Visit note: builder of small assembly cells, for a new gripper

The customer picks rings, bushes and caps by the bore, at one pick every two seconds over two shifts. He needs a miniature pneumatic gripper with two parallel jaws that rest open, and screws on his own fingers, up to 50 g each. We expect to sell 10,000 a year.

**What it must do**
- Each jaw travels 3 mm and presses outward with 39 N at 6 bar, measured midway between the finger screws.
- It carries 0.35 kg gripped from inside; reckon on friction of 0.1 and a safety factor of 2.
- If the air fails, it must still hold that part while the robot stands still.
- It runs on filtered air at 4 to 8 bar from his 5/2 valve, and makes each stroke within 30 ms at 6 bar.
- A jaw at rest bears 60 N of pull and 3 N m about any axis.
- It lasts ten million cycles, indoors at 5 to 60 °C, with some dust.

**What it must fit**
- At most 40 mm over the open jaws, 18 mm deep and 75 mm high, without fittings. At most 80 g.
- M3 screws with 5 mm centring sleeves, 16 mm apart, in the base and in both broad faces, there 7.5 mm above the base.
- Fingers on either side of a jaw, on two M3 screws 8 mm apart, with the same sleeves.
- Two M3 air fittings on one narrow side, and his 4 mm round proximity switches.

**Other wishes**
- The fitter wants to reach and grease the guide without tools.
- A blue mark must show from all four sides, to tell this type from its neighbours.

Works cost should stay under €35. We mill, turn, grind and assemble in house. Our regular suppliers cover castings, forgings, sheet metal, extrusions, plastic and metal mouldings, sintered parts, springs, seals, heat treatment and coatings.

---

**What the piston has to give**

I start with the part that must not fall. It weighs 0.35 × 9.81 = 3.4 N. Two jaws at 39 N with friction of 0.1 hold 7.8 N, or 3.9 N after the safety factor, so the force and the payload agree.

One cylinder should drive both jaws, so that they stay centred. Two opposed pistons lying along the travel would fit the box, but they double the bores and seals and still need a rack and pinion between them. At €35 I drop them. A single upright piston can spread the jaws by wedge faces or by two bell cranks. At a ratio of 1.85 and friction of 0.13, a wedge passes on about 75% of the force. The cranks pass on about 85% at the ends of the stroke and more in the middle. A larger bore would make up for the wedge, but it needs matched sloping faces on three pieces. The cranks need only round lobes in straight slots.

The cranks have arms of 7.4 and 4 mm. Because both slots are straight, the ratio is 1.85 throughout. Play in pin and lobes could cost a jaw 0.06 mm, so the piston needs 3.06 × 1.85 = 5.66 mm. The lengths between the bore's floor and the circlip could take another 0.2 mm: 0.03 in the housing, 0.02 in the gland, and 0.05 each in the rod seal's disc, the washer and the piston with its insert. The bore is deeper by that much, and the piston moves 5.86 mm.

The guide takes its share too. The finger force acts 14 mm above the lobe, and the guide answers with a couple about 6.3 mm long. At friction of 0.13 that makes the lobe push about 1.6 N for each newton at the finger. So 39 N a jaw needs 39 × 1.6 / 0.85 × 2 / 1.85 = 79 N at the piston, plus some 6 N of seal drag.

**Holding on when the air goes**

A check valve alone would hold pressure, but only as long as nothing leaks, and the jaws would not go to rest open. A spring under the piston opens them and, friction aside, holds the part. It must give 3.4 / (2 × 0.1) = 17 N a jaw, or 18.6 N at the piston before friction. At the other end, 4 bar must still shut the jaws against it. The rod side then gives 0.4 × 101 mm² = 40 N, less the drag. I choose 1 mm stainless wire, 9.5 mm outside, with 7.5 active coils and 28 mm free length. At 1.9 N/mm it gives 19 N open and 30 N shut.

Friction can use up the spring's hold, so a piloted check valve with a hand vent comes in the box. It sits in the hose to the lower port, takes its pilot air from the other hose, and traps the air under the piston.

With 19 N from the spring, air has to supply about 66 N at 6 bar, which is 110 mm². A 12 mm bore has 113 mm².

**Getting a cylinder past the base screws**

The sleeve recesses in the base leave about 10.5 mm between them. A 12 mm bore with a plug cannot come out there. The bore is therefore blind and is closed from the jaw end by a gland, and only a 10 mm spring pocket goes down between the screws, to 1.8 mm above the base.

Piston and gland now go in from the top, so I step the cylinder: 12 mm bore, 12.5 mm gland seat, 13 mm mouth with the circlip groove. The piston's lips are 12.3 mm across when free, and pass the upper port's hole in the 12.5 mm seat without touching it. The O-ring, about 12.9 mm across on the gland, clears the circlip groove in the same way.

The body is 15.5 mm thick, which leaves 1.75 mm beside the bore and 1.5 mm beside the gland's seat. At 8 bar the thinner wall sees 0.8 × 6.25 / 1.5 = 3.3 MPa. In the neck, under band and cap, the mouth would leave a 0.2 mm skin, so I open a 10 mm window there.

I make the housing from an extruded 6061-T6 bar, sawn, milled, honed and hard anodised. A die casting would be cheaper to shape, but it may open pores under the hone and anodises poorly. The bar brings the crowned narrow faces with it.

**Jaws, guide and levers**

Ball carriages would run freer, but a pair of them works against the cost aim. I use a plain T-slot, 9 × 3.3 mm, in the hard-anodised housing, with hardened stainless feet. The hard case is 3 N m across the guide. It puts about 3000 / 6.4 = 470 N on one rib, 2.3 mm from the middle of a side wall 2.2 mm thick and about 9.5 mm long. That is 140 MPa of bending and 22 MPa of tension, against a yield of about 240 MPa.

At 20,000 a year the jaws are metal injection moulded in 420 steel, then hardened and ground only on the foot and in the sleeve recesses. Milling each from bar would cut away most of the block. The post is 7 × 7 mm, which leaves 1 mm on each side of a 5 mm recess.

The levers are pressed and sintered steel, 3 mm thick, and turn straight on hardened 2 mm dowels without bushes. At 8 bar plus the spring a lever takes 60 N from the rod and gives 111 N to the jaw, so its pin carries 126 N. Over 2.4 mm of bore that is 26 MPa.

**Piston, rod and air**

The piston is acetal, moulded over a blind steel insert so that no thread can leak. A separate acetal crown traps the ring magnet for the switches and forms the upper flank of the seal groove. Neither moulding then has a parting line across that groove. The turned and ground 420 rod clamps its washer on the steel insert, not on plastic. A ring groove in its head drives both levers, so the rod needs no clocking.

The gland is turned aluminium. It carries the rod seal in an open recess, closed by an acetal disc. The piston's seal and the rod's are bought nitrile lip seals, and the gland's is an O-ring.

Both M3 ports are on the left narrow face. The lower one opens the jaws. Behind the upper one sits a pressed-in acetal throttle, drilled 0.5 mm, which meters both strokes and is meant to spare the buffers; whether the bare stops last is part of the life test. I estimate 19 ms to open and 22 ms to shut. The round slots for the switches run up from the base behind the ports. There is no wiring of our own.

**Cover and blue mark**

A dark grey polyamide cap snaps over ridges on the neck and pulls off by hand. The blue mark is a separate moulded band under it, which shows all round and needs no paint.

**Putting it together**

Throttle and spring go in first. The piston, gland and circlip are stacked outside and the rod is screwed down through them to 0.3 N m with threadlocker, because the circlip cannot pass the rod's head later. The set goes down the bore and the circlip springs in. Then comes the band. Each lever slides in with its jaw, held by a small tail, and gets its pin. With the jaws squeezed shut the cap passes them. The fitter takes it off in the same position to grease the guide, after shutting off the air, letting out what the check valve traps by its hand vent, and unscrewing any finger that overhangs the cap.

**Check against the note**

- Size: met, 35.8 × 15.5 × 66 mm against 40 × 18 × 75 mm.
- Mass: met, 68 g of the 80 g allowed.
- Stroke: to be tested. Nominal sizes give 5.86 / 1.85 − 0.06 = 3.1 mm a jaw after play, and the worst lengths between the bore's floor and the circlip leave 3.0 mm. Without the extra 0.2 mm of bore they would leave 2.9 mm. If the lengths err the other way, the piston sinks up to 0.2 mm further, which fits into the 0.3 mm left before the rod's head meets the circlip and the levers' tails meet the jaws.
- Outward force: to be tested. At the open end, where spring and levers give least, I get (68 + 19 − 6) × 0.925 × 0.85 / 1.6 = 40 N, which is close to 39. The check valve keeps its opening pressure from the piston: 0.2 bar would take 2.3 N there, or 1.1 N a jaw, and leave 38.7 N. It must therefore open at 0.1 bar or less, and be in the hose for this test.
- Payload: follows from that force, so to be tested with it.
- Air failure: missed by the spring alone, and to be tested with the check valve. The spring's nominal force holds 2 × 17.7 × 0.1 = 3.5 N against 3.4 N, a margin that its tolerance or friction in the guide can use up, and a hard-braking robot will lose the part. With friction in levers and guide it holds only 19 × 0.925 × 0.85 / 1.6 × 2 × 0.1 = 1.9 N. With that friction the part needs 17.2 × 1.6 / (0.85 × 0.925) = 35 N at the piston. The spring gives 19 N and the seals may take 6 N, so the trapped air must give 22 N, or about 2 bar. How long the check valve keeps it above that, and its toll on stroke time, are to be tested, and its cost worked out.
- 4 to 8 bar: to be tested at 4 bar, where 10 N is left for the seals' drag, estimated at 4 to 6 N.
- Stroke time: to be tested, with 50 g fingers on the jaws.
- 60 N and 3 N m: to be tested; about 160 MPa in the side wall.
- Ten million cycles: to be tested.
- 5 to 60 °C: nitrile, acetal and polyamide bear about −20 to 80 °C. The throttle's press fit is to be tested at 60 °C, since acetal creeps. Dust: to be tested, since the guide has no seal.
- Screws, sleeves and ports: met, with M3 threads and 5 mm recesses 16 mm apart, 7.5 mm up on the broad faces, and two M3 ports on the left. Fingers: the 3.2 mm holes are 8 mm apart, with recesses on both faces. But a 5.5 mm screw head barely covers the 5.4 mm mouth of the free recess, so 7 mm washers must be added to the box. The switches fit; their switching points are to be tested.
- Greasing without tools: missed where a finger overhangs the cap, since it must be unscrewed first. The cap must become a left and a right half that pull off along the jaws' travel, with new catches. These are still to be worked out, and so is the roof between the jaws, since its bridge cannot pass their posts. The pull on the cap, which I expect to be 30 to 55 N, is to be tested.
- Blue mark: met, the band shows 2.5 mm high on all four sides.
- €35: not costed, which must be done before release. The plain guide, moulded jaws, sintered levers and single cylinder serve it; the check valve in the box adds to it.

I accept some weak spots. Gripping from outside works against the spring: at 6 bar only (60 − 30) × 0.925 = 28 N a jaw is left before friction, and at 4 bar almost nothing. An unloaded jaw floats about 0.05 mm along its travel. The 0.02 mm of play left in the guide lets the tip rock by about 0.04 mm. What I do not accept yet is the way in for dust: the cap does not seal, and with the jaws open its roof is open for 6.9 mm behind each post, where only the jaw's foot keeps crumbs off the guide. The new cap has to narrow that gap.

The model that follows still has the one-piece cap. I hold back its release for that, since the cap's new catches change the housing too.

design.py (build123d, millimetres) builds the pieces and their assembly, and ends with product, the parts list, where each made piece names the folder of its shop programs. Its other words: bodies: what moves as one, the first standing still; joins: how the copies of a body hold; joints: a tree, each at 0 in the pose drawn; flexible: thin and springy; stops: copies that meet at the end of a range; loops: pins that close a linkage; springs: their two ends; order: each copy with the way it comes from, and how far; show: about six seconds of the product at work; along: threaded on before the wire is fixed; yearly: how many are made in a year; spec: the ratings, loads, sizes and flows of such a product; aside: pushed off its place meanwhile; drives: what moves each axis; tools: tool points with their payload; tolerances: datums, sizes and fits that matter, by piece.

FILE: design.py
"""Pneumatic parallel gripper, size 10, with an opening spring. Drawn with its jaws open."""

from math import asin, cos, degrees, pi, radians, sin, sqrt, tan

from build123d import *


# Fits and finishes
PLAY = 0.05  # ground or reamed running fits
LOOSE = 0.2  # beside moulded faces
EDGE = 0.3  # edge radii and lead-ins
LEAD_ANGLE = 30  # of the lead-ins for seals, band and cap, from the upright
LEAD_RUN = 1 / tan(radians(LEAD_ANGLE))
ROOT_R = 0.25  # inside corners of mouldings
DRAFT = 0.5
M3, M3_CORE, M3_PITCH = 3, 2.5, 0.5
DRILL_POINT = 140

# Body: an extruded bar with crowned narrow faces, stepped down to a neck under band and cap
BODY_W = 32
BODY_T = 15.5
SIDE_R, CORNER_R = 60, 0.4
SHOULDER_Z = 35
BAND_H = 2.5
CAP_TOP = 51
CAP_WALL, CAP_ROOF = 0.8, 1
BRIDGE_W = 8
NECK_TOP = CAP_TOP - CAP_ROOF - LOOSE
NECK_INSET, NECK_CORNER_R = CAP_WALL + 0.25, 1
WINDOW_W = 10  # the neck is open where the bore would leave only a skin

# Mounting faces: M3, with recesses 5 H8 for ZBH-5 centring sleeves
MOUNT_PITCH, MOUNT_Z = 16, 7.5
RECESS_D, RECESS_DEPTH, RECESS_CHAMFER = 5, 1.2, 0.2
HOUSING_RECESS_D = RECESS_D + 0.04  # the anodic layer takes 0.03
MOUNT_THREAD = 6  # from each broad face
BASE_THREAD, BASE_DRILL = 5.5, 7

# Air ports for M3 fittings: the lower one opens the jaws, the upper one closes them
PORT_Y, PORT_Z = -3, (10.5, 26)
PORT_SPOT_D, PORT_SPOT_DEPTH = 7, 1
PORT_THREAD, PORT_DRILL = 4, 5  # from the spot face
PASSAGE_D, PASSAGE_END = 1, (-3.4, -4.6)

# Fixed throttle behind the upper port: it meters the rod side both ways, 19 ms to open and 22 ms to shut at 6 bar
THROTTLE_BORE, THROTTLE_L = 0.5, 2  # the bore closes to about 0.45 when it is pressed in
THROTTLE_SEAT_D, THROTTLE_PRESS = 2, 0.06  # the anodic layer adds 0.03 to this press
THROTTLE_X = -BODY_W / 2 + PORT_SPOT_DEPTH + PORT_DRILL + THROTTLE_L

# Round slots for 4 mm proximity switches
SENSOR_X, SENSOR_Y, SENSOR_D, SENSOR_DEPTH = 13, 4.3, 4.2, 32
SLIT_W, SLIT_FLOOR_X, SLIT_END_Z, SLIT_RUNOUT_R = 2.5, 14, 27.5, 8

# Jaws and their T-slot
JAW_STROKE, JAW_GAP = 3, 21.8
JAW_TOP, POST_W, POST_T, JAW_EDGE = 66, 7, 7, 0.2
GUIDE_Z, GUIDE_H, GROOVE_H = 43.2, 3.3, 2.8
GUIDE_W = 9
WEB_T, WEB_H, FOOT_REACH, FOOT_LEAD = 4.5, 5.5, 5.9, 0.5
SOLE_LEAD = 1.2  # under the foot's nose, where the lever's rod arm and the rod's head pass
RIB_CLEAR = 0.15
FOOT_T, JAW_H = GUIDE_W - PLAY, JAW_TOP - GUIDE_Z  # the anodic layer leaves 0.02 of this play
RIB_TOP = GUIDE_Z + GUIDE_H + GROOVE_H - RIB_CLEAR
FINGER_HOLE_D, FINGER_PITCH, FINGER_FROM_TIP = 3.2, 8, 4
FINGER_Z = (JAW_H - FINGER_FROM_TIP, JAW_H - FINGER_FROM_TIP - FINGER_PITCH)

# Bell-crank levers
PIVOT_X, PIVOT_Z = 10.2, 40.1
PIVOT_D, PIN_L = 2, 12
PIN_D = PIVOT_D + 0.01  # m6 at its upper limit: pressed into both walls
PIVOT_REAMER = PIVOT_D + 0.02  # the anodic layer takes 0.03, and leaves a light press
PIN_PLAY, LOBE_PLAY = 0.02, 0.02
LEVER_BORE = PIN_D + PIN_PLAY
ROD_ARM, JAW_ARM = 7.4, 4
LEVER_T, HUB_D = 3, 5
LOBE_SLOT = 3
ARM_ROOT_W, ARM_TIP_W, ARM_FILLET = 3.6, 1.5, 0.6
TAIL_L, TAIL_H, TAIL_DROP = 4, 1.6, 0.5
POCKET_DEPTH, POCKET_R = 2.6, 0.8
POCKET_X = PIVOT_X + JAW_STROKE / 2 - JAW_GAP / 2

# Their slot: its floor carries the hub at the pin's height, its mouth is flared, and it is deeper under the rod arm
LEVER_SLOT_W, LEVER_SLOT_Z = LEVER_T + 0.3, PIVOT_Z - HUB_D / 2 - 0.1
FLARE_X, FLARE_ANGLE = 14, 20
ARM_ROOM_X, ARM_ROOM_Z = 9.2, 36.5

# The piston goes further by the play of lobes and pins, and by the length tolerances between the bore's floor and the
# retaining ring, so that each jaw keeps its full stroke
LENGTH_SUM = 0.2  # housing 0.03, gland 0.02; seal retainer, washer and piston with insert 0.05 each
JAW_TRAVEL = JAW_STROKE + PIN_PLAY + 2 * LOBE_PLAY + LENGTH_SUM * JAW_ARM / ROD_ARM
STROKE = JAW_TRAVEL * ROD_ARM / JAW_ARM
OPEN_SWING = degrees(asin(JAW_STROKE / 2 / JAW_ARM))
SHUT_SWING = degrees(asin((JAW_TRAVEL - JAW_STROKE / 2) / JAW_ARM))
ROD_LOBE_X, ROD_LOBE_Z = PIVOT_X - ROD_ARM * cos(radians(OPEN_SWING)), PIVOT_Z + ROD_ARM * sin(radians(OPEN_SWING))

# Cylinder: each step is wider than the seal that passes it, so no seal touches the port's hole or the ring's groove
BORE_D, SEAT_D, MOUTH_D = 12, 12.5, 13
PISTON_Z, SEAT_Z, MOUTH_Z = 19.7, 24.4, 30.8
BORE_FLOOR = PISTON_Z - STROKE
SEAT_CONE, MOUTH_CONE = (SEAT_D - BORE_D) / 2 * LEAD_RUN, (MOUTH_D - SEAT_D) / 2 * LEAD_RUN
MOUTH_LEAD = 0.5
RUNOUT_D, RUNOUT_W = 12.3, 1.1  # for the hone
SPRING_POCKET_D, SPRING_FLOOR = 10, 1.8

# Retaining ring DIN 472 13 x 1 and its groove
RING_Z, RING_T, RING_GROOVE_D, RING_GROOVE_W = 33, 1, 13.6, 1.1
RING_BACK, RING_OFFSET, RING_LUG, RING_EYE_D, RING_GAP = 1.8, 0.4, 3.4, 1.5, 3

# Seals and their grooves: the sliding ones are pneumatic lip seals, the gland's is an O-ring
PISTON_SEAL_BORE, PISTON_SEAL_H, PISTON_GROOVE_W = 9, 1.6, 1.8
ROD_SEAL_D, ROD_SEAL_H, ROD_SEAL_ROOM = 7, 2, 2.2
LIP_T, LIP_PRESS = 0.4, 0.15
CORD, CORD_DEPTH, CORD_GROOVE_W = 1, 0.8, 1.4

# The rod's stud, M2.5, and its ISO 7089 washer, which also stops the piston at the gland
STUD_D, STUD_CORE, STUD_PITCH = 2.5, 2.05, 0.45
STUD_L, STUD_RUNOUT = 5.5, 1.2
WASHER_D, WASHER_BORE, WASHER_T = 6, 2.7, 0.5

# Blind steel insert for the stud, with a hexagon that anchors it in the piston
INSERT_D, INSERT_L, INSERT_AF, INSERT_HEX_H = 4, 7, 4.5, 2
INSERT_MOUTH, INSERT_THREAD, INSERT_HOLE = 1, 5.7, 6.4

# Piston
PISTON_D = BORE_D - LOOSE
FLANGE_H, CROWN_H, CROWN_ROOF = 1.4, 4.2, 1.1
SPIGOT_AF, SPIGOT_H = 6, 2.5
MAGNET_D, MAGNET_BORE, MAGNET_H = 9, 6, 3
PISTON_HUB_D, CROWN_ROOM_D = MAGNET_BORE - LOOSE, MAGNET_D + 0.3
CROWN_Z = PISTON_Z + FLANGE_H + PISTON_GROOVE_W
WASHER_Z = CROWN_Z + CROWN_H
HUB_TOP = WASHER_Z - CROWN_ROOF - PISTON_Z
GLAND_Z = WASHER_Z + WASHER_T

# Piston rod, from its shoulder
ROD_BORE = 4
ROD_D = ROD_BORE - PLAY
ROD_SHOULDER_D, ROD_LEAD_L = 3.5, 0.6
HEAD_D, HEAD_FLANGE, HEAD_NECK_D = 7.8, 1.2, 2.4
HEAD_GROOVE_Z = ROD_LOBE_Z - LOBE_SLOT / 2 - GLAND_Z
HEAD_Z, HEAD_TOP = HEAD_GROOVE_Z - HEAD_FLANGE, HEAD_GROOVE_Z + LOBE_SLOT + HEAD_FLANGE
SOCKET_BOSS_D, ROD_TOP = 5, HEAD_TOP + 2
SOCKET_AF, SOCKET_DEPTH, SOCKET_PILOT = 2, 1.6, 2  # for a 2 mm hexagon key

# Gland, from the face that stops the piston, and the retainer that closes its seal's recess
RETAINER_T, RETAINER_SPIGOT = 1, 0.4
GLAND_H = RING_Z - RETAINER_T - GLAND_Z
GLAND_PLAY = 0.1
GLAND_SINK = 0.25  # its cone stands so far off the housing's, and gives way while the ring is sprung in
GLAND_CONE_Z, GLAND_GROOVE_Z = MOUTH_Z + GLAND_SINK - GLAND_Z, 1
ROD_SEAL_Z = GLAND_H - RETAINER_SPIGOT - ROD_SEAL_ROOM

# Opening spring: 19 N open and 30 N shut, against 40 N of air at 4 bar
SPRING_D, SPRING_WIRE, SPRING_COILS, SPRING_FREE = 9.5, 1, 7.5, 28
SPRING_L = PISTON_Z - SPRING_FLOOR

# Catches on the neck's ends, the cap's eyes for them, and the keys of the band
CAP_Z = SHOULDER_Z + BAND_H
BAND_WALL, BAND_KEY = NECK_INSET - 0.1, 0.3
CATCH_Z, CATCH_H, CATCH_R = 38.3, 0.75, 15.7
CATCH_TOP = CATCH_Z + CATCH_H + CATCH_H * LEAD_RUN
EYE_Z, EYE_H, EYE_Y = CATCH_Z + LOOSE, 1.6, 1.8
JAW_CLEAR = 0.3
JAW_WINDOW_W = GUIDE_W + 2 * JAW_CLEAR

MOUNT_X = (-MOUNT_PITCH / 2, MOUNT_PITCH / 2)
ON_FLOOR = (Align.CENTER, Align.CENTER, Align.MIN)


def corner_x(inset=0):
    """Where a crowned narrow face meets a broad face."""
    return BODY_W / 2 - SIDE_R + sqrt((SIDE_R - inset) ** 2 - (BODY_T / 2 - inset) ** 2)


def outline(inset=0, corner=CORNER_R, z=0):
    """The body's section, inset all round."""
    x, y, apex = corner_x(inset), BODY_T / 2 - inset, BODY_W / 2 - inset
    with BuildSketch(Plane.XY.offset(z)) as section:
        with BuildLine():
            for s in (1, -1):
                ThreePointArc((s * x, -s * y), (s * apex, 0), (s * x, s * y))
                Line((s * x, s * y), (-s * x, s * y))
        make_face()
        fillet(section.vertices(), corner)
    return section.sketch


def half_section(*points):
    """Half the section of a round piece, as (radius, z)."""
    with BuildSketch(Plane.XZ) as section:
        with BuildLine():
            Polyline(*points, close=True)
        make_face()
    return section.sketch


def stepped_slot(*steps):
    """A slot along X, as (width, from z, to z) for each step."""
    with BuildSketch(Plane.YZ) as section:
        for width, low, high in steps:
            with Locations((0, low)):
                Rectangle(width, high - low, align=(Align.CENTER, Align.MIN))
    return section.sketch


def drilled(d, depth):
    """A blind hole with the drill's point, down from z = 0."""
    point = d / 2 / tan(radians(DRILL_POINT / 2))
    return revolve(half_section((0, 0), (d / 2, 0), (d / 2, -depth), (0, -depth - point)), Axis.Z, mode=Mode.PRIVATE)


def centring_recess(d=RECESS_D):
    """The seat of a centring sleeve, down from z = 0."""
    r = d / 2
    section = half_section((0, 0), (r + RECESS_CHAMFER, 0), (r, -RECESS_CHAMFER), (r, -RECESS_DEPTH), (0, -RECESS_DEPTH))
    return revolve(section, Axis.Z, mode=Mode.PRIVATE)


def cap_catches():
    """A ridge on each end of the neck, fading out toward the corners: 30 degrees on top to snap on, 45 below to pull off."""
    end = BODY_W / 2 - NECK_INSET
    with BuildPart() as catches:
        with BuildSketch(Plane.XZ):
            Polygon((end - EDGE, CATCH_Z), (end, CATCH_Z), (end + CATCH_H, CATCH_Z + CATCH_H), (end, CATCH_TOP), (end - EDGE, CATCH_TOP), align=None)
        revolve(axis=Axis((BODY_W / 2 - SIDE_R, 0, 0), (0, 0, 1)))
        with Locations((end, 0, 0)):
            Box(BODY_T, BODY_T - 2 * (NECK_INSET + NECK_CORNER_R), NECK_TOP, align=ON_FLOOR, mode=Mode.INTERSECT)
        Cylinder(CATCH_R, NECK_TOP, align=ON_FLOOR, mode=Mode.INTERSECT)
        mirror(about=Plane.YZ)
    return catches.part


def make_housing():
    recess, sensor_hole = centring_recess(HOUSING_RECESS_D), drilled(SENSOR_D, SENSOR_DEPTH)
    base_hole, port_hole = drilled(M3_CORE, BASE_DRILL), drilled(M3_CORE, PORT_DRILL)
    catches = cap_catches()
    with BuildPart() as housing:
        extrude(outline(), SHOULDER_Z)
        extrude(outline(NECK_INSET, NECK_CORNER_R, SHOULDER_Z), NECK_TOP - SHOULDER_Z)
        top = housing.faces().sort_by(Axis.Z)[-1]
        chamfer(top.edges(), EDGE, EDGE * LEAD_RUN, reference=top)
        add(catches)

        # Window, lever slot and T-slot
        with Locations((0, 0, SHOULDER_Z)):
            Box(WINDOW_W, BODY_T, NECK_TOP - SHOULDER_Z, align=ON_FLOOR, mode=Mode.SUBTRACT)
        guide = stepped_slot(
            (LEVER_SLOT_W, LEVER_SLOT_Z, GUIDE_Z),
            (GUIDE_W, GUIDE_Z, GUIDE_Z + GUIDE_H),
            (WEB_T + 2 * RIB_CLEAR, GUIDE_Z + GUIDE_H, RIB_TOP),
            (POST_T + 2 * RIB_CLEAR, RIB_TOP, NECK_TOP),
        )
        extrude(guide, BODY_W, both=True, mode=Mode.SUBTRACT)

        # Flared mouths of the lever slot, and room for the rod arms
        side, flare = LEVER_SLOT_W / 2, (BODY_W / 2 - FLARE_X) * tan(radians(FLARE_ANGLE))
        with BuildSketch(Plane.XY.offset(LEVER_SLOT_Z)):
            Polygon((FLARE_X, -side), (BODY_W / 2, -side - flare), (BODY_W / 2, side + flare), (FLARE_X, side), align=None)
            mirror(about=Plane.YZ)
        extrude(amount=GUIDE_Z - LEVER_SLOT_Z, mode=Mode.SUBTRACT)
        with BuildSketch(Plane.XY.offset(ARM_ROOM_Z)):
            SlotOverall(2 * ARM_ROOM_X, LEVER_SLOT_W)
        extrude(amount=LEVER_SLOT_Z - ARM_ROOM_Z, mode=Mode.SUBTRACT)

        # Spring pocket, run-out, honed bore, gland seat and mouth with its ring groove
        groove_top = RING_Z + RING_T
        bore = half_section(
            (0, SPRING_FLOOR), (SPRING_POCKET_D / 2, SPRING_FLOOR), (SPRING_POCKET_D / 2, BORE_FLOOR),
            (RUNOUT_D / 2, BORE_FLOOR), (RUNOUT_D / 2, BORE_FLOOR + RUNOUT_W), (BORE_D / 2, BORE_FLOOR + RUNOUT_W),
            (BORE_D / 2, SEAT_Z), (SEAT_D / 2, SEAT_Z + SEAT_CONE), (SEAT_D / 2, MOUTH_Z), (MOUTH_D / 2, MOUTH_Z + MOUTH_CONE),
            (MOUTH_D / 2, groove_top - RING_GROOVE_W), (RING_GROOVE_D / 2, groove_top - RING_GROOVE_W),
            (RING_GROOVE_D / 2, groove_top), (MOUTH_D / 2, groove_top),
            (MOUTH_D / 2, NECK_TOP - MOUTH_LEAD * LEAD_RUN), (MOUTH_D / 2 + MOUTH_LEAD, NECK_TOP), (0, NECK_TOP),
        )
        revolve(bore, Axis.Z, mode=Mode.SUBTRACT)

        # Pivot holes, reamed through both walls and drawn at their size after anodising
        with Locations(Plane.XZ.offset(BODY_T / 2 - NECK_INSET)), Locations((PIVOT_X, PIVOT_Z), (-PIVOT_X, PIVOT_Z)):
            CounterSinkHole(PIVOT_D / 2, PIVOT_D / 2 + EDGE, BODY_T, 90)

        # Mounting holes in the base, and through the broad faces
        with Locations(*[Plane((x, 0, 0), z_dir=(0, 0, -1)) for x in MOUNT_X]):
            add(recess, mode=Mode.SUBTRACT)
            add(base_hole, mode=Mode.SUBTRACT)
            Hole(M3 / 2, BASE_THREAD)
        with Locations(*[Plane((x, s * BODY_T / 2, MOUNT_Z), z_dir=(0, s, 0)) for x in MOUNT_X for s in (1, -1)]):
            add(recess, mode=Mode.SUBTRACT)
            Hole(M3 / 2, MOUNT_THREAD)
        with Locations(Plane.XZ), Locations(*[(x, MOUNT_Z) for x in MOUNT_X]):
            Cylinder(M3_CORE / 2, BODY_T, mode=Mode.SUBTRACT)

        # Air ports, each with a passage into its chamber
        spot_x = -BODY_W / 2 + PORT_SPOT_DEPTH
        for z, end in zip(PORT_Z, PASSAGE_END):
            with Locations(Plane((spot_x, PORT_Y, z), z_dir=(-1, 0, 0))):
                Cylinder(PORT_SPOT_D / 2, PORT_SPOT_DEPTH + EDGE, align=ON_FLOOR, mode=Mode.SUBTRACT)
                add(port_hole, mode=Mode.SUBTRACT)
                Hole(M3 / 2, PORT_THREAD)
                Hole(PASSAGE_D / 2, end - spot_x)

        # Seat of the throttle
        with Locations(Plane((spot_x, PORT_Y, PORT_Z[1]), z_dir=(-1, 0, 0))):
            Hole(THROTTLE_SEAT_D / 2, THROTTLE_X - spot_x)

        # Sensor slots, open at the base
        with Locations(*[Plane((s * SENSOR_X, SENSOR_Y, 0), z_dir=(0, 0, -1)) for s in (1, -1)]):
            add(sensor_hole, mode=Mode.SUBTRACT)
        with BuildSketch(Plane.XZ.offset(-SENSOR_Y)):
            with Locations(*[(s * (SLIT_FLOOR_X + SLIT_RUNOUT_R), 0) for s in (1, -1)]):
                SlotCenterToCenter(2 * SLIT_END_Z, 2 * SLIT_RUNOUT_R, rotation=90)
        extrude(amount=SLIT_W / 2, both=True, mode=Mode.SUBTRACT)
    return housing.part


def lobe_pocket(stock=0):
    """The pocket under a jaw, with its chamfered mouth."""
    with BuildSketch(Plane.XZ) as section, Locations((POCKET_X, 0)):
        RectangleRounded(LOBE_SLOT - 2 * stock, 2 * POCKET_DEPTH, POCKET_R - stock)
        RegularPolygon(LOBE_SLOT / 2 + JAW_EDGE, 4)
    return section.sketch


def nose_lead_ins():
    """What is taken off the sole and both flanks, where the foot enters the T-slot."""
    sole, side = SOLE_LEAD * sqrt(2), FOOT_LEAD * sqrt(2)
    with BuildPart() as wedges:
        with Locations((-FOOT_REACH, 0, 0)):
            Box(sole, 2 * FOOT_T, sole, rotation=(0, 45, 0))
            with GridLocations(0, FOOT_T, 1, 2):
                Box(side, side, 2 * WEB_H, rotation=(0, 0, 45))
    return wedges.part


def make_jaw():
    """Origin: the floor of the T-slot, under the gripping face."""
    recess, lead_ins = centring_recess(), nose_lead_ins()
    with BuildPart() as jaw:
        with BuildSketch(Plane.XZ):
            Polygon((-FOOT_REACH, PLAY / 2), (POST_W, PLAY / 2), (POST_W, JAW_H), (0, JAW_H), (0, WEB_H), (-FOOT_REACH, WEB_H), align=None)
        extrude(amount=FOOT_T / 2, both=True)

        # Guide grooves, and the post's flanks above them
        for thickness, low, high in ((WEB_T, GUIDE_H - PLAY / 2, GUIDE_H + GROOVE_H), (POST_T, GUIDE_H + GROOVE_H, JAW_H)):
            with Locations((0, 0, low)), PolarLocations(thickness / 2, 2, start_angle=90):
                Box(FOOT_T, 4 * POST_W, high - low, align=(Align.MIN, Align.CENTER, Align.MIN), mode=Mode.SUBTRACT)
        fillet(jaw.edges(), JAW_EDGE)

        # Pocket for the lever's lobe, and lead-ins on the foot's nose
        extrude(lobe_pocket(), FOOT_T, both=True, mode=Mode.SUBTRACT)
        add(lead_ins, mode=Mode.SUBTRACT)

        # Finger holes for M3 screws, with ground recesses 5 H8 for ZBH-5 sleeves on both faces
        with Locations(*[Plane((x, 0, z), z_dir=(s, 0, 0)) for z in FINGER_Z for x, s in ((0, -1), (POST_W, 1))]):
            add(recess, mode=Mode.SUBTRACT)
            Hole(FINGER_HOLE_D / 2, POST_W)
    return jaw.part


def lever_outline():
    """At mid stroke: the rod arm points to -X and the jaw arm up."""
    with BuildSketch(Plane.XZ) as section:
        Circle(HUB_D / 2)
        for length, angle in ((JAW_ARM, 90), (ROD_ARM, 180)):
            with PolarLocations(0, 1, start_angle=angle):
                Polygon((0, -ARM_ROOT_W / 2), (length, -ARM_TIP_W / 2), (length, ARM_TIP_W / 2), (0, ARM_ROOT_W / 2), align=None)
            with PolarLocations(length, 1, start_angle=angle):
                Circle((LOBE_SLOT - LOBE_PLAY) / 2)
        corners = [v for edge in section.edges().filter_by(GeomType.LINE) for v in edge.vertices()]
        fillet(corners, ARM_FILLET)

        # The tail lies level when the jaws are open: the lever is held by it until its pin is in
        with PolarLocations(0, 1, start_angle=OPEN_SWING), Locations((0, -TAIL_DROP)):
            Rectangle(TAIL_L, TAIL_H, align=(Align.MIN, Align.CENTER))
        fillet(section.vertices().sort_by(Axis.X)[-4:], EDGE)
    return section.sketch


def make_lever():
    with BuildPart() as lever:
        extrude(lever_outline(), LEVER_T / 2, both=True)
        with Locations(Plane.XZ):
            Cylinder(LEVER_BORE / 2, LEVER_T, mode=Mode.SUBTRACT)
        chamfer(lever.edges().filter_by(GeomType.CIRCLE).filter_by(lambda edge: edge.is_closed), EDGE)
    return lever.part


def hexagon(across_flats, z):
    with BuildSketch(Plane.XY.offset(z)) as section:
        RegularPolygon(across_flats / 2, 6, major_radius=False)
    return section.sketch


def make_piston_rod():
    """Origin: the shoulder that clamps the washer on the piston's insert."""
    r, head, neck, boss = ROD_D / 2, HEAD_D / 2, HEAD_NECK_D / 2, SOCKET_BOSS_D / 2
    groove_top = HEAD_GROOVE_Z + LOBE_SLOT
    pilot = drilled(SOCKET_AF, SOCKET_PILOT)
    with BuildPart() as rod:
        section = half_section(
            (0, -STUD_L), (STUD_D / 2 - EDGE, -STUD_L), (STUD_D / 2, EDGE - STUD_L),
            (STUD_D / 2, 0), (ROD_SHOULDER_D / 2, 0), (r, ROD_LEAD_L),
            (r, HEAD_Z), (head, HEAD_Z), (head, HEAD_GROOVE_Z), (neck, HEAD_GROOVE_Z), (neck, groove_top),
            (head, groove_top), (head, HEAD_TOP), (boss, HEAD_TOP), (boss, ROD_TOP), (0, ROD_TOP),
        )
        revolve(section, Axis.Z)
        rims = rod.edges().filter_by(GeomType.CIRCLE)
        chamfer(rims.group_by(SortBy.RADIUS)[-1] + rims.group_by(Axis.Z)[-1], EDGE)

        # Hexagon socket, by which the rod is tightened to 0.3 N m
        with Locations((0, 0, ROD_TOP)):
            add(pilot, mode=Mode.SUBTRACT)
            CounterSinkHole(SOCKET_AF / 2, SOCKET_AF / 2 + EDGE, SOCKET_PILOT, 90)
        extrude(hexagon(SOCKET_AF, ROD_TOP), -SOCKET_DEPTH, mode=Mode.SUBTRACT)
    return rod.part


def insert_outside():
    """Down from the face that bears the washer."""
    with BuildPart() as outside:
        Cylinder(INSERT_D / 2, INSERT_L, align=(Align.CENTER, Align.CENTER, Align.MAX))
        extrude(hexagon(INSERT_AF, -INSERT_L), INSERT_HEX_H)
    return outside.part


def make_insert():
    """Its thread is blind, so that no air can pass the piston; its plain mouth takes the stud's run-out."""
    outside = insert_outside()
    with BuildPart() as insert:
        add(outside)
        Hole(STUD_CORE / 2, INSERT_HOLE)
        Hole(STUD_D / 2, INSERT_THREAD)
        Hole(WASHER_BORE / 2, INSERT_MOUTH)
        chamfer(insert.edges().group_by(Axis.Z)[-1], LOOSE / 2)
    return insert.part


def make_piston():
    """Origin: the face that the spring pushes on."""
    r, seat, hub = PISTON_D / 2, PISTON_SEAL_BORE / 2, PISTON_HUB_D / 2
    seat_top, lean = FLANGE_H + PISTON_GROOVE_W, tan(radians(DRAFT))
    insert = insert_outside()
    with BuildPart() as piston:
        section = half_section(
            (0, 0), (r - LOOSE, 0), (r, LOOSE), (r, FLANGE_H), (seat, FLANGE_H), (seat, seat_top - LOOSE), (seat - LOOSE, seat_top),
            (hub, seat_top), (hub - (HUB_TOP - seat_top) * lean, HUB_TOP), (0, HUB_TOP),
        )
        revolve(section, Axis.Z)
        levels = piston.edges().filter_by(GeomType.CIRCLE).group_by(Axis.Z)
        fillet([levels.group(z).sort_by(SortBy.RADIUS)[0] for z in (FLANGE_H, round(seat_top, 3))], ROOT_R)
        chamfer(piston.edges().group_by(Axis.Z)[-1], LOOSE)

        # The spring's spigot is a hexagon, by which the piston is held while the rod is tightened
        extrude(hexagon(SPIGOT_AF, 0), -SPIGOT_H, taper=DRAFT)
        chamfer(piston.edges().group_by(Axis.Z)[0], EDGE)
        fillet(piston.edges().filter_by(GeomType.LINE).filter_by(Plane.XY).group_by(Axis.Z)[-1], ROOT_R)

        with Locations((0, 0, WASHER_Z - PISTON_Z)):
            add(insert, mode=Mode.SUBTRACT)
    return piston.part


def make_piston_crown():
    """Covers the magnet; its rim is the upper flank of the seal groove. The insert passes through it and bears the rod's clamping force."""
    room, depth, lean = CROWN_ROOM_D / 2, CROWN_H - CROWN_ROOF, tan(radians(DRAFT))
    hole = (INSERT_D + LOOSE) / 2
    with BuildPart() as crown:
        section = half_section(
            (room, 0), (PISTON_D / 2, 0), (PISTON_D / 2 - CROWN_H * lean, CROWN_H),
            (hole, CROWN_H), (hole, depth), (room - depth * lean, depth),
        )
        revolve(section, Axis.Z)
        fillet(crown.edges().group_by(Axis.Z)[-1].sort_by(SortBy.RADIUS)[-1], CROWN_ROOF / 2)
        fillet(crown.edges().filter_by(GeomType.CIRCLE).group_by(Axis.Z)[1].sort_by(SortBy.RADIUS)[-1], ROOT_R)
    return crown.part


def make_gland():
    """Origin: the face that stops the piston. The rod seal drops into an open recess from above."""
    r, collar = (SEAT_D - GLAND_PLAY) / 2, (MOUTH_D - GLAND_PLAY) / 2
    hole, recess = ROD_BORE / 2, ROD_SEAL_D / 2
    with BuildPart() as gland:
        section = half_section(
            (hole + LOOSE, 0), (r - EDGE, 0), (r, EDGE * LEAD_RUN), (r, GLAND_CONE_Z), (collar, GLAND_CONE_Z + MOUTH_CONE),
            (collar, GLAND_H - LOOSE), (collar - LOOSE, GLAND_H), (recess + EDGE, GLAND_H), (recess, GLAND_H - EDGE * LEAD_RUN),
            (recess, ROD_SEAL_Z), (hole, ROD_SEAL_Z), (hole, LOOSE),
        )
        revolve(section, Axis.Z)

        # Groove for the O-ring
        with BuildSketch(Plane.XZ), Locations((SEAT_D / 2 - CORD_DEPTH, GLAND_GROOVE_Z)):
            Rectangle(CORD_DEPTH, CORD_GROOVE_W, align=Align.MIN)
        revolve(axis=Axis.Z, mode=Mode.SUBTRACT)
    return gland.part


def make_seal_retainer():
    """Origin: the face that lies on the gland. Its spigot closes the rod seal's recess, and the retaining ring bears on its rim."""
    r, spigot, hole = (MOUTH_D - LOOSE) / 2, (ROD_SEAL_D - GLAND_PLAY) / 2, (ROD_D + LOOSE) / 2
    with BuildPart() as retainer:
        section = half_section(
            (hole, -RETAINER_SPIGOT), (spigot, -RETAINER_SPIGOT), (spigot, 0), (r, 0),
            (r, RETAINER_T), (hole + EDGE, RETAINER_T), (hole, RETAINER_T - EDGE),
        )
        revolve(section, Axis.Z)
    return retainer.part


def make_throttle():
    """Origin: the face that stops on the floor of its seat."""
    with BuildPart() as throttle:
        Cylinder((THROTTLE_SEAT_D + THROTTLE_PRESS) / 2, THROTTLE_L, align=ON_FLOOR)
        chamfer(throttle.edges().group_by(Axis.Z)[0], EDGE)
        Cylinder(THROTTLE_BORE / 2, THROTTLE_L, align=ON_FLOOR, mode=Mode.SUBTRACT)
    return throttle.part


def make_band():
    with BuildPart() as band:
        extrude(outline(), BAND_H)
        extrude(outline(BAND_WALL), BAND_H, mode=Mode.SUBTRACT)

        # Keys that enter the neck's windows
        with PolarLocations(BODY_T / 2 - BAND_WALL, 2, start_angle=90):
            Box(BAND_KEY, WINDOW_W - 2 * LOOSE, BAND_H, align=(Align.MAX, Align.CENTER, Align.MIN))
    return band.part


def cap_shape(inset, height, edge):
    """The cap's outside, or the room in it."""
    low, high = outline(inset), outline(inset + height * tan(radians(DRAFT)), z=height)
    with BuildPart() as shape:
        loft([low, high], ruled=True)
        fillet(shape.edges().group_by(Axis.Z)[-1], edge)
    return shape.part


def jaw_window():
    """The opening in each end of the cap: the jaw's section, with a tongue in each groove."""
    foot, groove = GUIDE_Z - CAP_Z, GUIDE_Z + GUIDE_H - CAP_Z
    return stepped_slot(
        (JAW_WINDOW_W, foot - JAW_CLEAR, groove + JAW_CLEAR),
        (WEB_T + 2 * JAW_CLEAR, groove + JAW_CLEAR, groove + GROOVE_H - JAW_CLEAR),
        (POST_T + 2 * JAW_CLEAR, groove + GROOVE_H - JAW_CLEAR, CAP_TOP - CAP_Z),
    )


def make_cap():
    """Origin: the middle of its lower rim. It is smooth inside, so that it passes the shut jaws and the guide's ends."""
    height = CAP_TOP - CAP_Z
    outside, room = cap_shape(0, height, EDGE), cap_shape(CAP_WALL, height - CAP_ROOF, ROOT_R)
    with BuildPart() as cap:
        add(outside)
        add(room, mode=Mode.SUBTRACT)

        # Two eyes in each end wall snap over the neck's catches
        eye_w = JAW_WINDOW_W / 2 - EYE_Y
        with BuildSketch(Plane.YZ), Locations((0, EYE_Z - CAP_Z)), GridLocations(2 * EYE_Y + eye_w, 0, 2, 1):
            Rectangle(eye_w, EYE_H, align=(Align.CENTER, Align.MIN))
        extrude(amount=BODY_W / 2, both=True, mode=Mode.SUBTRACT)

        # A slot for each jaw, from the bridge out through the end wall
        for s in (1, -1):
            extrude(Pos(s * BRIDGE_W / 2, 0, 0) * jaw_window(), BODY_W / 2, dir=(s, 0, 0), mode=Mode.SUBTRACT)
    return cap.part


def ring(outer, inner, height, edge=0):
    with BuildPart() as part:
        Cylinder(outer / 2, height, align=ON_FLOOR)
        Cylinder(inner / 2, height, align=ON_FLOOR, mode=Mode.SUBTRACT)
        if edge:
            chamfer(part.edges().filter_by(GeomType.CIRCLE), edge)
    return part.part


def make_spring():
    return ring(SPRING_D, SPRING_D - 2 * SPRING_WIRE, SPRING_L)


def make_magnet():
    return ring(MAGNET_D, MAGNET_BORE, MAGNET_H, LOOSE)


def make_washer():
    return ring(WASHER_D, WASHER_BORE, WASHER_T)


def make_retaining_ring():
    """As it lies in its groove. Its eyes stand clear of the rod's head, for straight pliers."""
    r = RING_GROOVE_D / 2
    eye_r = r - RING_LUG / 2
    eye_x = (RING_GAP + RING_LUG) / 2 - EDGE
    eyes = [(s * eye_x, -sqrt(eye_r**2 - eye_x**2)) for s in (1, -1)]
    with BuildPart() as clip:
        with BuildSketch():
            Circle(r)
            with Locations((0, -RING_OFFSET)):
                Circle(r - RING_BACK + RING_OFFSET, mode=Mode.SUBTRACT)
            with Locations(*eyes):
                Circle(RING_LUG / 2 - EDGE / 2)
                Circle(RING_EYE_D / 2, mode=Mode.SUBTRACT)
            Rectangle(RING_GAP, RING_GROOVE_D, align=(Align.CENTER, Align.MAX), mode=Mode.SUBTRACT)
        extrude(amount=RING_T)
    return clip.part


def make_pivot_pin():
    with BuildPart() as pin:
        Cylinder(PIN_D / 2, PIN_L, align=ON_FLOOR)
        chamfer(pin.edges().filter_by(GeomType.CIRCLE), LOOSE)
    return pin.part


def make_gland_seal():
    """As it lies in the middle of its groove, before it is squeezed."""
    with BuildPart() as o_ring:
        Torus((SEAT_D - CORD_DEPTH) / 2, CORD / 2)
    return o_ring.part


def make_piston_seal():
    """A lip toward each chamber, drawn as far out as it presses. Origin: its middle plane."""
    root, tip, half = PISTON_SEAL_BORE / 2, BORE_D / 2 + LIP_PRESS, PISTON_SEAL_H / 2
    with BuildPart() as seal:
        with BuildSketch(Plane.XZ):
            Polygon(
                (root - LIP_PRESS, 0), (tip - LIP_T, 0), (tip, half - LIP_T / 2), (tip - LIP_T, half),
                (tip - 2 * LIP_T, half - LIP_T), (root + LIP_T, half), (root, half), align=None,
            )
            mirror(about=Plane.XZ)
        revolve(axis=Axis.Z)
    return seal.part


def make_rod_seal():
    """A U-cup with its lips down toward the air, drawn as far out as they press."""
    inner, outer = ROD_D / 2 - LIP_PRESS, ROD_SEAL_D / 2 + LIP_PRESS
    with BuildPart() as seal:
        section = half_section(
            (inner, LIP_T), (inner + LIP_T, 0), ((inner + outer) / 2, ROD_SEAL_H / 2), (outer - LIP_T, 0), (outer, LIP_T),
            (outer - 2 * LIP_PRESS, ROD_SEAL_H), (inner + 2 * LIP_PRESS, ROD_SEAL_H),
        )
        revolve(section, Axis.Z)
    return seal.part


if __name__ == "__main__":
    jaw, lever, pin = make_jaw(), make_lever(), make_pivot_pin()
    right, left = Location(), Location((0, 0, 0), (0, 0, 180))
    jaw_place = Location((JAW_GAP / 2, 0, GUIDE_Z))
    lever_place = Location((PIVOT_X, 0, PIVOT_Z), (0, OPEN_SWING, 0))
    assembly = Compound(children=[
        Location() * make_housing(),  # Housing-1
        *[side * jaw_place * jaw for side in (right, left)],  # Jaw
        *[side * lever_place * lever for side in (right, left)],  # Lever
        *[Location((s * PIVOT_X, PIN_L / 2, PIVOT_Z), (90, 0, 0)) * pin for s in (1, -1)],  # Pivot pin
        Location((0, 0, GLAND_Z)) * make_piston_rod(),  # Piston rod-1
        Location((0, 0, PISTON_Z)) * make_piston(),  # Piston-1
        Location((0, 0, WASHER_Z)) * make_insert(),  # Insert-1
        Location((0, 0, CROWN_Z)) * make_piston_crown(),  # Piston crown-1
        Location((0, 0, WASHER_Z)) * make_washer(),  # Washer-1
        Location((0, 0, CROWN_Z)) * make_magnet(),  # Magnet-1
        Location((0, 0, CROWN_Z - PISTON_GROOVE_W / 2)) * make_piston_seal(),  # Piston seal-1
        Location((0, 0, GLAND_Z)) * make_gland(),  # Gland-1
        Location((0, 0, GLAND_Z + GLAND_GROOVE_Z + CORD_GROOVE_W / 2)) * make_gland_seal(),  # Gland seal-1
        Location((0, 0, GLAND_Z + ROD_SEAL_Z + ROD_SEAL_ROOM - ROD_SEAL_H)) * make_rod_seal(),  # Rod seal-1
        Location((0, 0, GLAND_Z + GLAND_H)) * make_seal_retainer(),  # Seal retainer-1
        Location((0, 0, RING_Z)) * make_retaining_ring(),  # Retaining ring-1
        Location((THROTTLE_X, PORT_Y, PORT_Z[1]), (0, -90, 0)) * make_throttle(),  # Throttle-1
        Location((0, 0, SPRING_FLOOR)) * make_spring(),  # Spring-1
        Location((0, 0, SHOULDER_Z)) * make_band(),  # Band-1
        Location((0, 0, CAP_Z)) * make_cap(),  # Cap-1
    ])

SIDES = (("right", 1), ("left", -1))
JAW_LOBE_X, JAW_LOBE_Z = PIVOT_X + JAW_STROKE / 2, PIVOT_Z + JAW_ARM * cos(radians(OPEN_SWING))
RATED_BAR, MOST_BAR = 6, 8
JAW_PULL, JAW_MOMENT = 60, 3000  # what a jaw bears at rest, N and N mm
FINGER_HOLE = [JAW_GAP / 2 + POST_W / 2, 0, JAW_TOP - FINGER_FROM_TIP]
PUSH_A_BAR, PULL_A_BAR = 0.1 * pi / 4 * BORE_D**2, 0.1 * pi / 4 * (BORE_D**2 - ROD_D**2)  # newtons
JAWS_SHUT = {"Jaw-1": [-JAW_TRAVEL, 0, 0], "Jaw-2": [JAW_TRAVEL, 0, 0]}
UP, DOWN = [0, 0, 1], [0, 0, -1]

product = {
    "name": "Pneumatic parallel gripper, size 10, spring open",
    "yearly": 10000,
    "pieces": {
        "Housing": {"folder": "housing", "material": "aluminium 6061-T6", "finish": "anodised aluminium"},
        "Jaw": {"folder": "jaw", "material": "stainless steel 420", "finish": "stainless steel"},
        "Lever": {"folder": "lever", "material": "sintered steel", "finish": "steel"},
        "Piston rod": {
            "folder": "piston_rod", "material": "stainless steel 420", "finish": "stainless steel",
            "threads": [{"male": True, "d": STUD_D, "pitch": STUD_PITCH, "from": [0, 0, -STUD_RUNOUT], "to": [0, 0, -STUD_L]}],
        },
        "Piston": {"folder": "piston", "material": "acetal (POM)", "finish": "white plastic"},
        "Piston crown": {"folder": "piston_crown", "material": "acetal (POM)", "finish": "white plastic"},
        "Gland": {"folder": "gland", "material": "aluminium 6061-T6", "finish": "anodised aluminium"},
        "Seal retainer": {"folder": "seal_retainer", "material": "acetal (POM)", "finish": "white plastic"},
        "Throttle": {"folder": "throttle", "material": "acetal (POM)", "finish": "white plastic"},
        "Spring": {"folder": "spring", "material": "stainless steel 304", "finish": "stainless steel"},
        "Band": {"folder": "band", "material": "PA6", "finish": "#008bd2 plastic"},
        "Cap": {"folder": "cap", "material": "PA6", "finish": "#3e403f plastic"},
        "Pivot pin": {"bought": "ISO 8734 hardened dowel pin 2x12", "material": "hardened steel", "finish": "steel"},
        "Magnet": {"bought": "neodymium ring magnet 9 x 6 x 3, magnetised axially", "material": "neodymium", "finish": "nickel", "grams": 0.8},
        "Insert": {
            "bought": "blind moulded-in threaded insert M2.5 x 7 with hexagon 4.5", "material": "stainless steel 303", "finish": "stainless steel",
            "threads": [{"male": False, "d": STUD_D, "pitch": STUD_PITCH, "from": [0, 0, -INSERT_MOUTH], "to": [0, 0, -INSERT_THREAD]}],
        },
        "Piston seal": {"bought": "double-acting pneumatic piston lip seal 12 x 9 x 1.6", "material": "rubber NBR", "finish": "black rubber"},
        "Gland seal": {"bought": "ORING 10.5x1", "material": "rubber NBR", "finish": "black rubber"},
        "Rod seal": {"bought": "pneumatic rod lip seal (U-cup) 4 x 7 x 2", "material": "rubber NBR", "finish": "black rubber"},
        "Retaining ring": {"bought": "DIN 472 internal circlip 13 x 1", "material": "stainless spring steel 301", "finish": "stainless steel", "flexible": True},
        "Washer": {"bought": "ISO7089 M2.5", "material": "stainless steel 304", "finish": "stainless steel"},
    },
    "bodies": {
        "housing": ["Housing-1"],
        "piston": ["Piston rod-1", "Piston-1", "Insert-1", "Piston crown-1", "Washer-1", "Magnet-1", "Piston seal-1"],
        "right lever": ["Lever-1"],
        "left lever": ["Lever-2"],
        "right jaw": ["Jaw-1"],
        "left jaw": ["Jaw-2"],
    },
    "joins": [
        ["Piston-1", "Insert-1", "overmould"],
        ["Piston rod-1", "Insert-1", "glue"],  # medium-strength anaerobic threadlocker
        ["Retaining ring-1", "Housing-1", "snap"],
        ["Throttle-1", "Housing-1", "press"],
        ["Pivot pin-1", "Housing-1", "press"],
        ["Pivot pin-2", "Housing-1", "press"],
        ["Band-1", "Housing-1", "snap"],
        ["Cap-1", "Housing-1", "snap"],
    ],
    "joints": [
        {"name": "piston", "type": "slide", "on": "housing", "moves": "piston", "at": [0, 0, PISTON_Z], "axis": UP, "range": [-STROKE, 0]},
        *[{"name": f"{side} lever", "type": "hinge", "on": "housing", "moves": f"{side} lever",
           "at": [s * PIVOT_X, 0, PIVOT_Z], "axis": [0, s, 0], "range": [-OPEN_SWING - SHUT_SWING, 0]} for side, s in SIDES],
        *[{"name": f"{side} jaw", "type": "slide", "on": "housing", "moves": f"{side} jaw",
           "at": [s * JAW_LOBE_X, 0, GUIDE_Z + GUIDE_H / 2], "axis": [s, 0, 0], "range": [-JAW_TRAVEL, 0]} for side, s in SIDES],
    ],
    "loops": [
        *[{"between": ["piston", f"{side} lever"], "type": "slot", "at": [s * ROD_LOBE_X, 0, ROD_LOBE_Z], "axis": [0, 1, 0], "along": [1, 0, 0]} for side, s in SIDES],
        *[{"between": [f"{side} jaw", f"{side} lever"], "type": "slot", "at": [s * JAW_LOBE_X, 0, JAW_LOBE_Z], "axis": [0, 1, 0], "along": UP} for side, s in SIDES],
    ],
    "stops": [
        {"joint": "piston", "at": 0, "between": ["Washer-1", "Gland-1"]},
        {"joint": "piston", "at": -STROKE, "between": ["Piston-1", "Housing-1"]},
    ],
    "springs": [{"copy": "Spring-1", "from": ["housing", [0, 0, SPRING_FLOOR]], "to": ["piston", [0, 0, PISTON_Z]]}],
    # Supply: air at 4 to 8 bar from a 5/2 valve outside; there is no electric part.
    # The lower port feeds the room under the piston and opens; the upper port feeds the rod side and closes.
    # Venting both is the stop: the spring then opens the jaws, or holds a part from inside with 18 to 28 N a jaw.
    # The piloted check valve from the box, in the hose to the lower port, then also traps the air under the piston.
    # The drive is rated by its weaker, closing side, without the spring; it opens with 68 N at 6 bar
    "drives": [{"joint": "piston", "by": ["Housing-1", "Piston-1"], "rated": int(RATED_BAR * PULL_A_BAR), "peak": int(MOST_BAR * PULL_A_BAR), "speed": 225, "brake": False}],
    "tools": [{"on": "Jaw-1", "at": [JAW_GAP / 2 + POST_W, 0, JAW_TOP - FINGER_FROM_TIP - FINGER_PITCH / 2], "payload_kg": 0.35}],
    "order": [
        {"put": ["Housing-1"]},
        {"put": ["Throttle-1"], "from": [-1, 0, 0], "travel": 10},
        {"put": ["Spring-1"], "from": UP, "travel": 50},
        {"group": "sealed gland", "steps": [
            {"put": ["Gland-1"]},
            {"put": ["Gland seal-1"], "from": DOWN, "travel": 4},
            {"put": ["Rod seal-1"], "from": UP, "travel": 4},
            {"put": ["Seal retainer-1"], "from": UP, "travel": 3},
        ]},
        # The piston stands in a hexagon nest. The retaining ring is laid on before the rod, whose head it cannot pass
        {"group": "piston set", "steps": [
            {"put": ["Insert-1"]},
            {"put": ["Piston-1"], "from": DOWN, "travel": 10},  # moulded over it
            {"put": ["Piston seal-1"], "from": UP, "travel": 8},
            {"put": ["Magnet-1"], "from": UP, "travel": 6},
            {"put": ["Piston crown-1"], "from": UP, "travel": 6},
            {"put": ["Washer-1"], "from": UP, "travel": 4},
            {"put": ["@sealed gland"], "from": UP, "travel": 6},
            {"put": ["Retaining ring-1"], "from": UP, "travel": 4},
            {"put": ["Piston rod-1"], "from": UP, "travel": 18},
        ]},
        # Pliers pinch the ring by its eyes, and push the set down by it against the spring
        {"put": ["@piston set"], "from": UP, "travel": 40},
        # The band's ends spring out over the catches
        {"put": ["Band-1"], "from": UP, "travel": 20},
        # One hand holds the lever by its tail, the other sets the jaw on its lobe, and both slide in, the hub along the slot's floor.
        # The guide then holds the jaw, and the free hand presses the pin in
        *[step for n, (side, s) in enumerate(SIDES, 1) for step in (
            {"group": f"{side} jaw set", "steps": [{"put": [f"Lever-{n}"]}, {"put": [f"Jaw-{n}"], "from": UP, "travel": 5}]},
            {"put": [f"@{side} jaw set"], "from": [s, 0, 0], "travel": 16},
            {"put": [f"Pivot pin-{n}"], "from": [0, -1, 0], "travel": 15},
        )],
        # One hand squeezes the jaws shut with 28 N a side: by their feet, then by their tips once these stand through the cap.
        {"put": ["Cap-1"], "from": UP, "travel": 30, "aside": JAWS_SHUT},
    ],
    # The pivot holes are gauged after anodising
    "tolerances": {"Housing": {
        "datums": [[0, (NECK_INSET - BODY_T) / 2, SHOULDER_Z], [SEAT_D / 2, 0, GLAND_Z], [PIVOT_X, -POST_T / 2, PIVOT_Z]],
        "features": [{"at": [x * PIVOT_X, y * POST_T / 2, PIVOT_Z], "d": PIVOT_D, "size": [-0.01, 0]} for x in (1, -1) for y in (1, -1)],
    }},
    "show": [
        {"move": {"piston": -STROKE}, "seconds": 1.2},
        {"move": {"piston": -STROKE}, "seconds": 0.8},
        {"move": {"piston": 0}, "seconds": 1},
        {"move": {"piston": 0}, "seconds": 0.5},
        {"move": {"piston": -STROKE}, "seconds": 0.7},
        {"move": {"piston": -STROKE}, "seconds": 0.8},
        {"move": {"piston": 0}, "seconds": 1},
    ],
    "spec": {
        "size": [JAW_GAP + 2 * POST_W, None, JAW_TOP],
        "grams": 68,
        "work": [{"drive": "piston", "by": "fluid", "out": "right jaw", "travel": JAW_STROKE, "newtons": 39, "rated": round(RATED_BAR * PUSH_A_BAR)}],
        "loads": [
            {"on": "Jaw-1", "newtons": JAW_PULL, "way": UP, "at": FINGER_HOLE},
            {"on": "Jaw-1", "newtons": round(JAW_MOMENT / (FINGER_Z[0] - GUIDE_H / 2)), "way": [0, 1, 0], "at": FINGER_HOLE},
            {"in": "Housing-1", "bar": MOST_BAR},
        ],
        "mates": [["Housing-1", "M3"], ["Housing-1", "holes 16"]],
        "flows": [
            {"of": "air", "bar": MOST_BAR, "in": [-BODY_W / 2 + 2, PORT_Y, PORT_Z[0]], "out": [0, 0, PORT_Z[0]], "bore": 0.8},
            {"of": "air", "bar": MOST_BAR, "in": [-BODY_W / 2 + 2, PORT_Y, PORT_Z[1]], "out": [0, WASHER_D / 2 + 2, GLAND_Z - WASHER_T / 2], "bore": 0.4},
        ],
    },
}
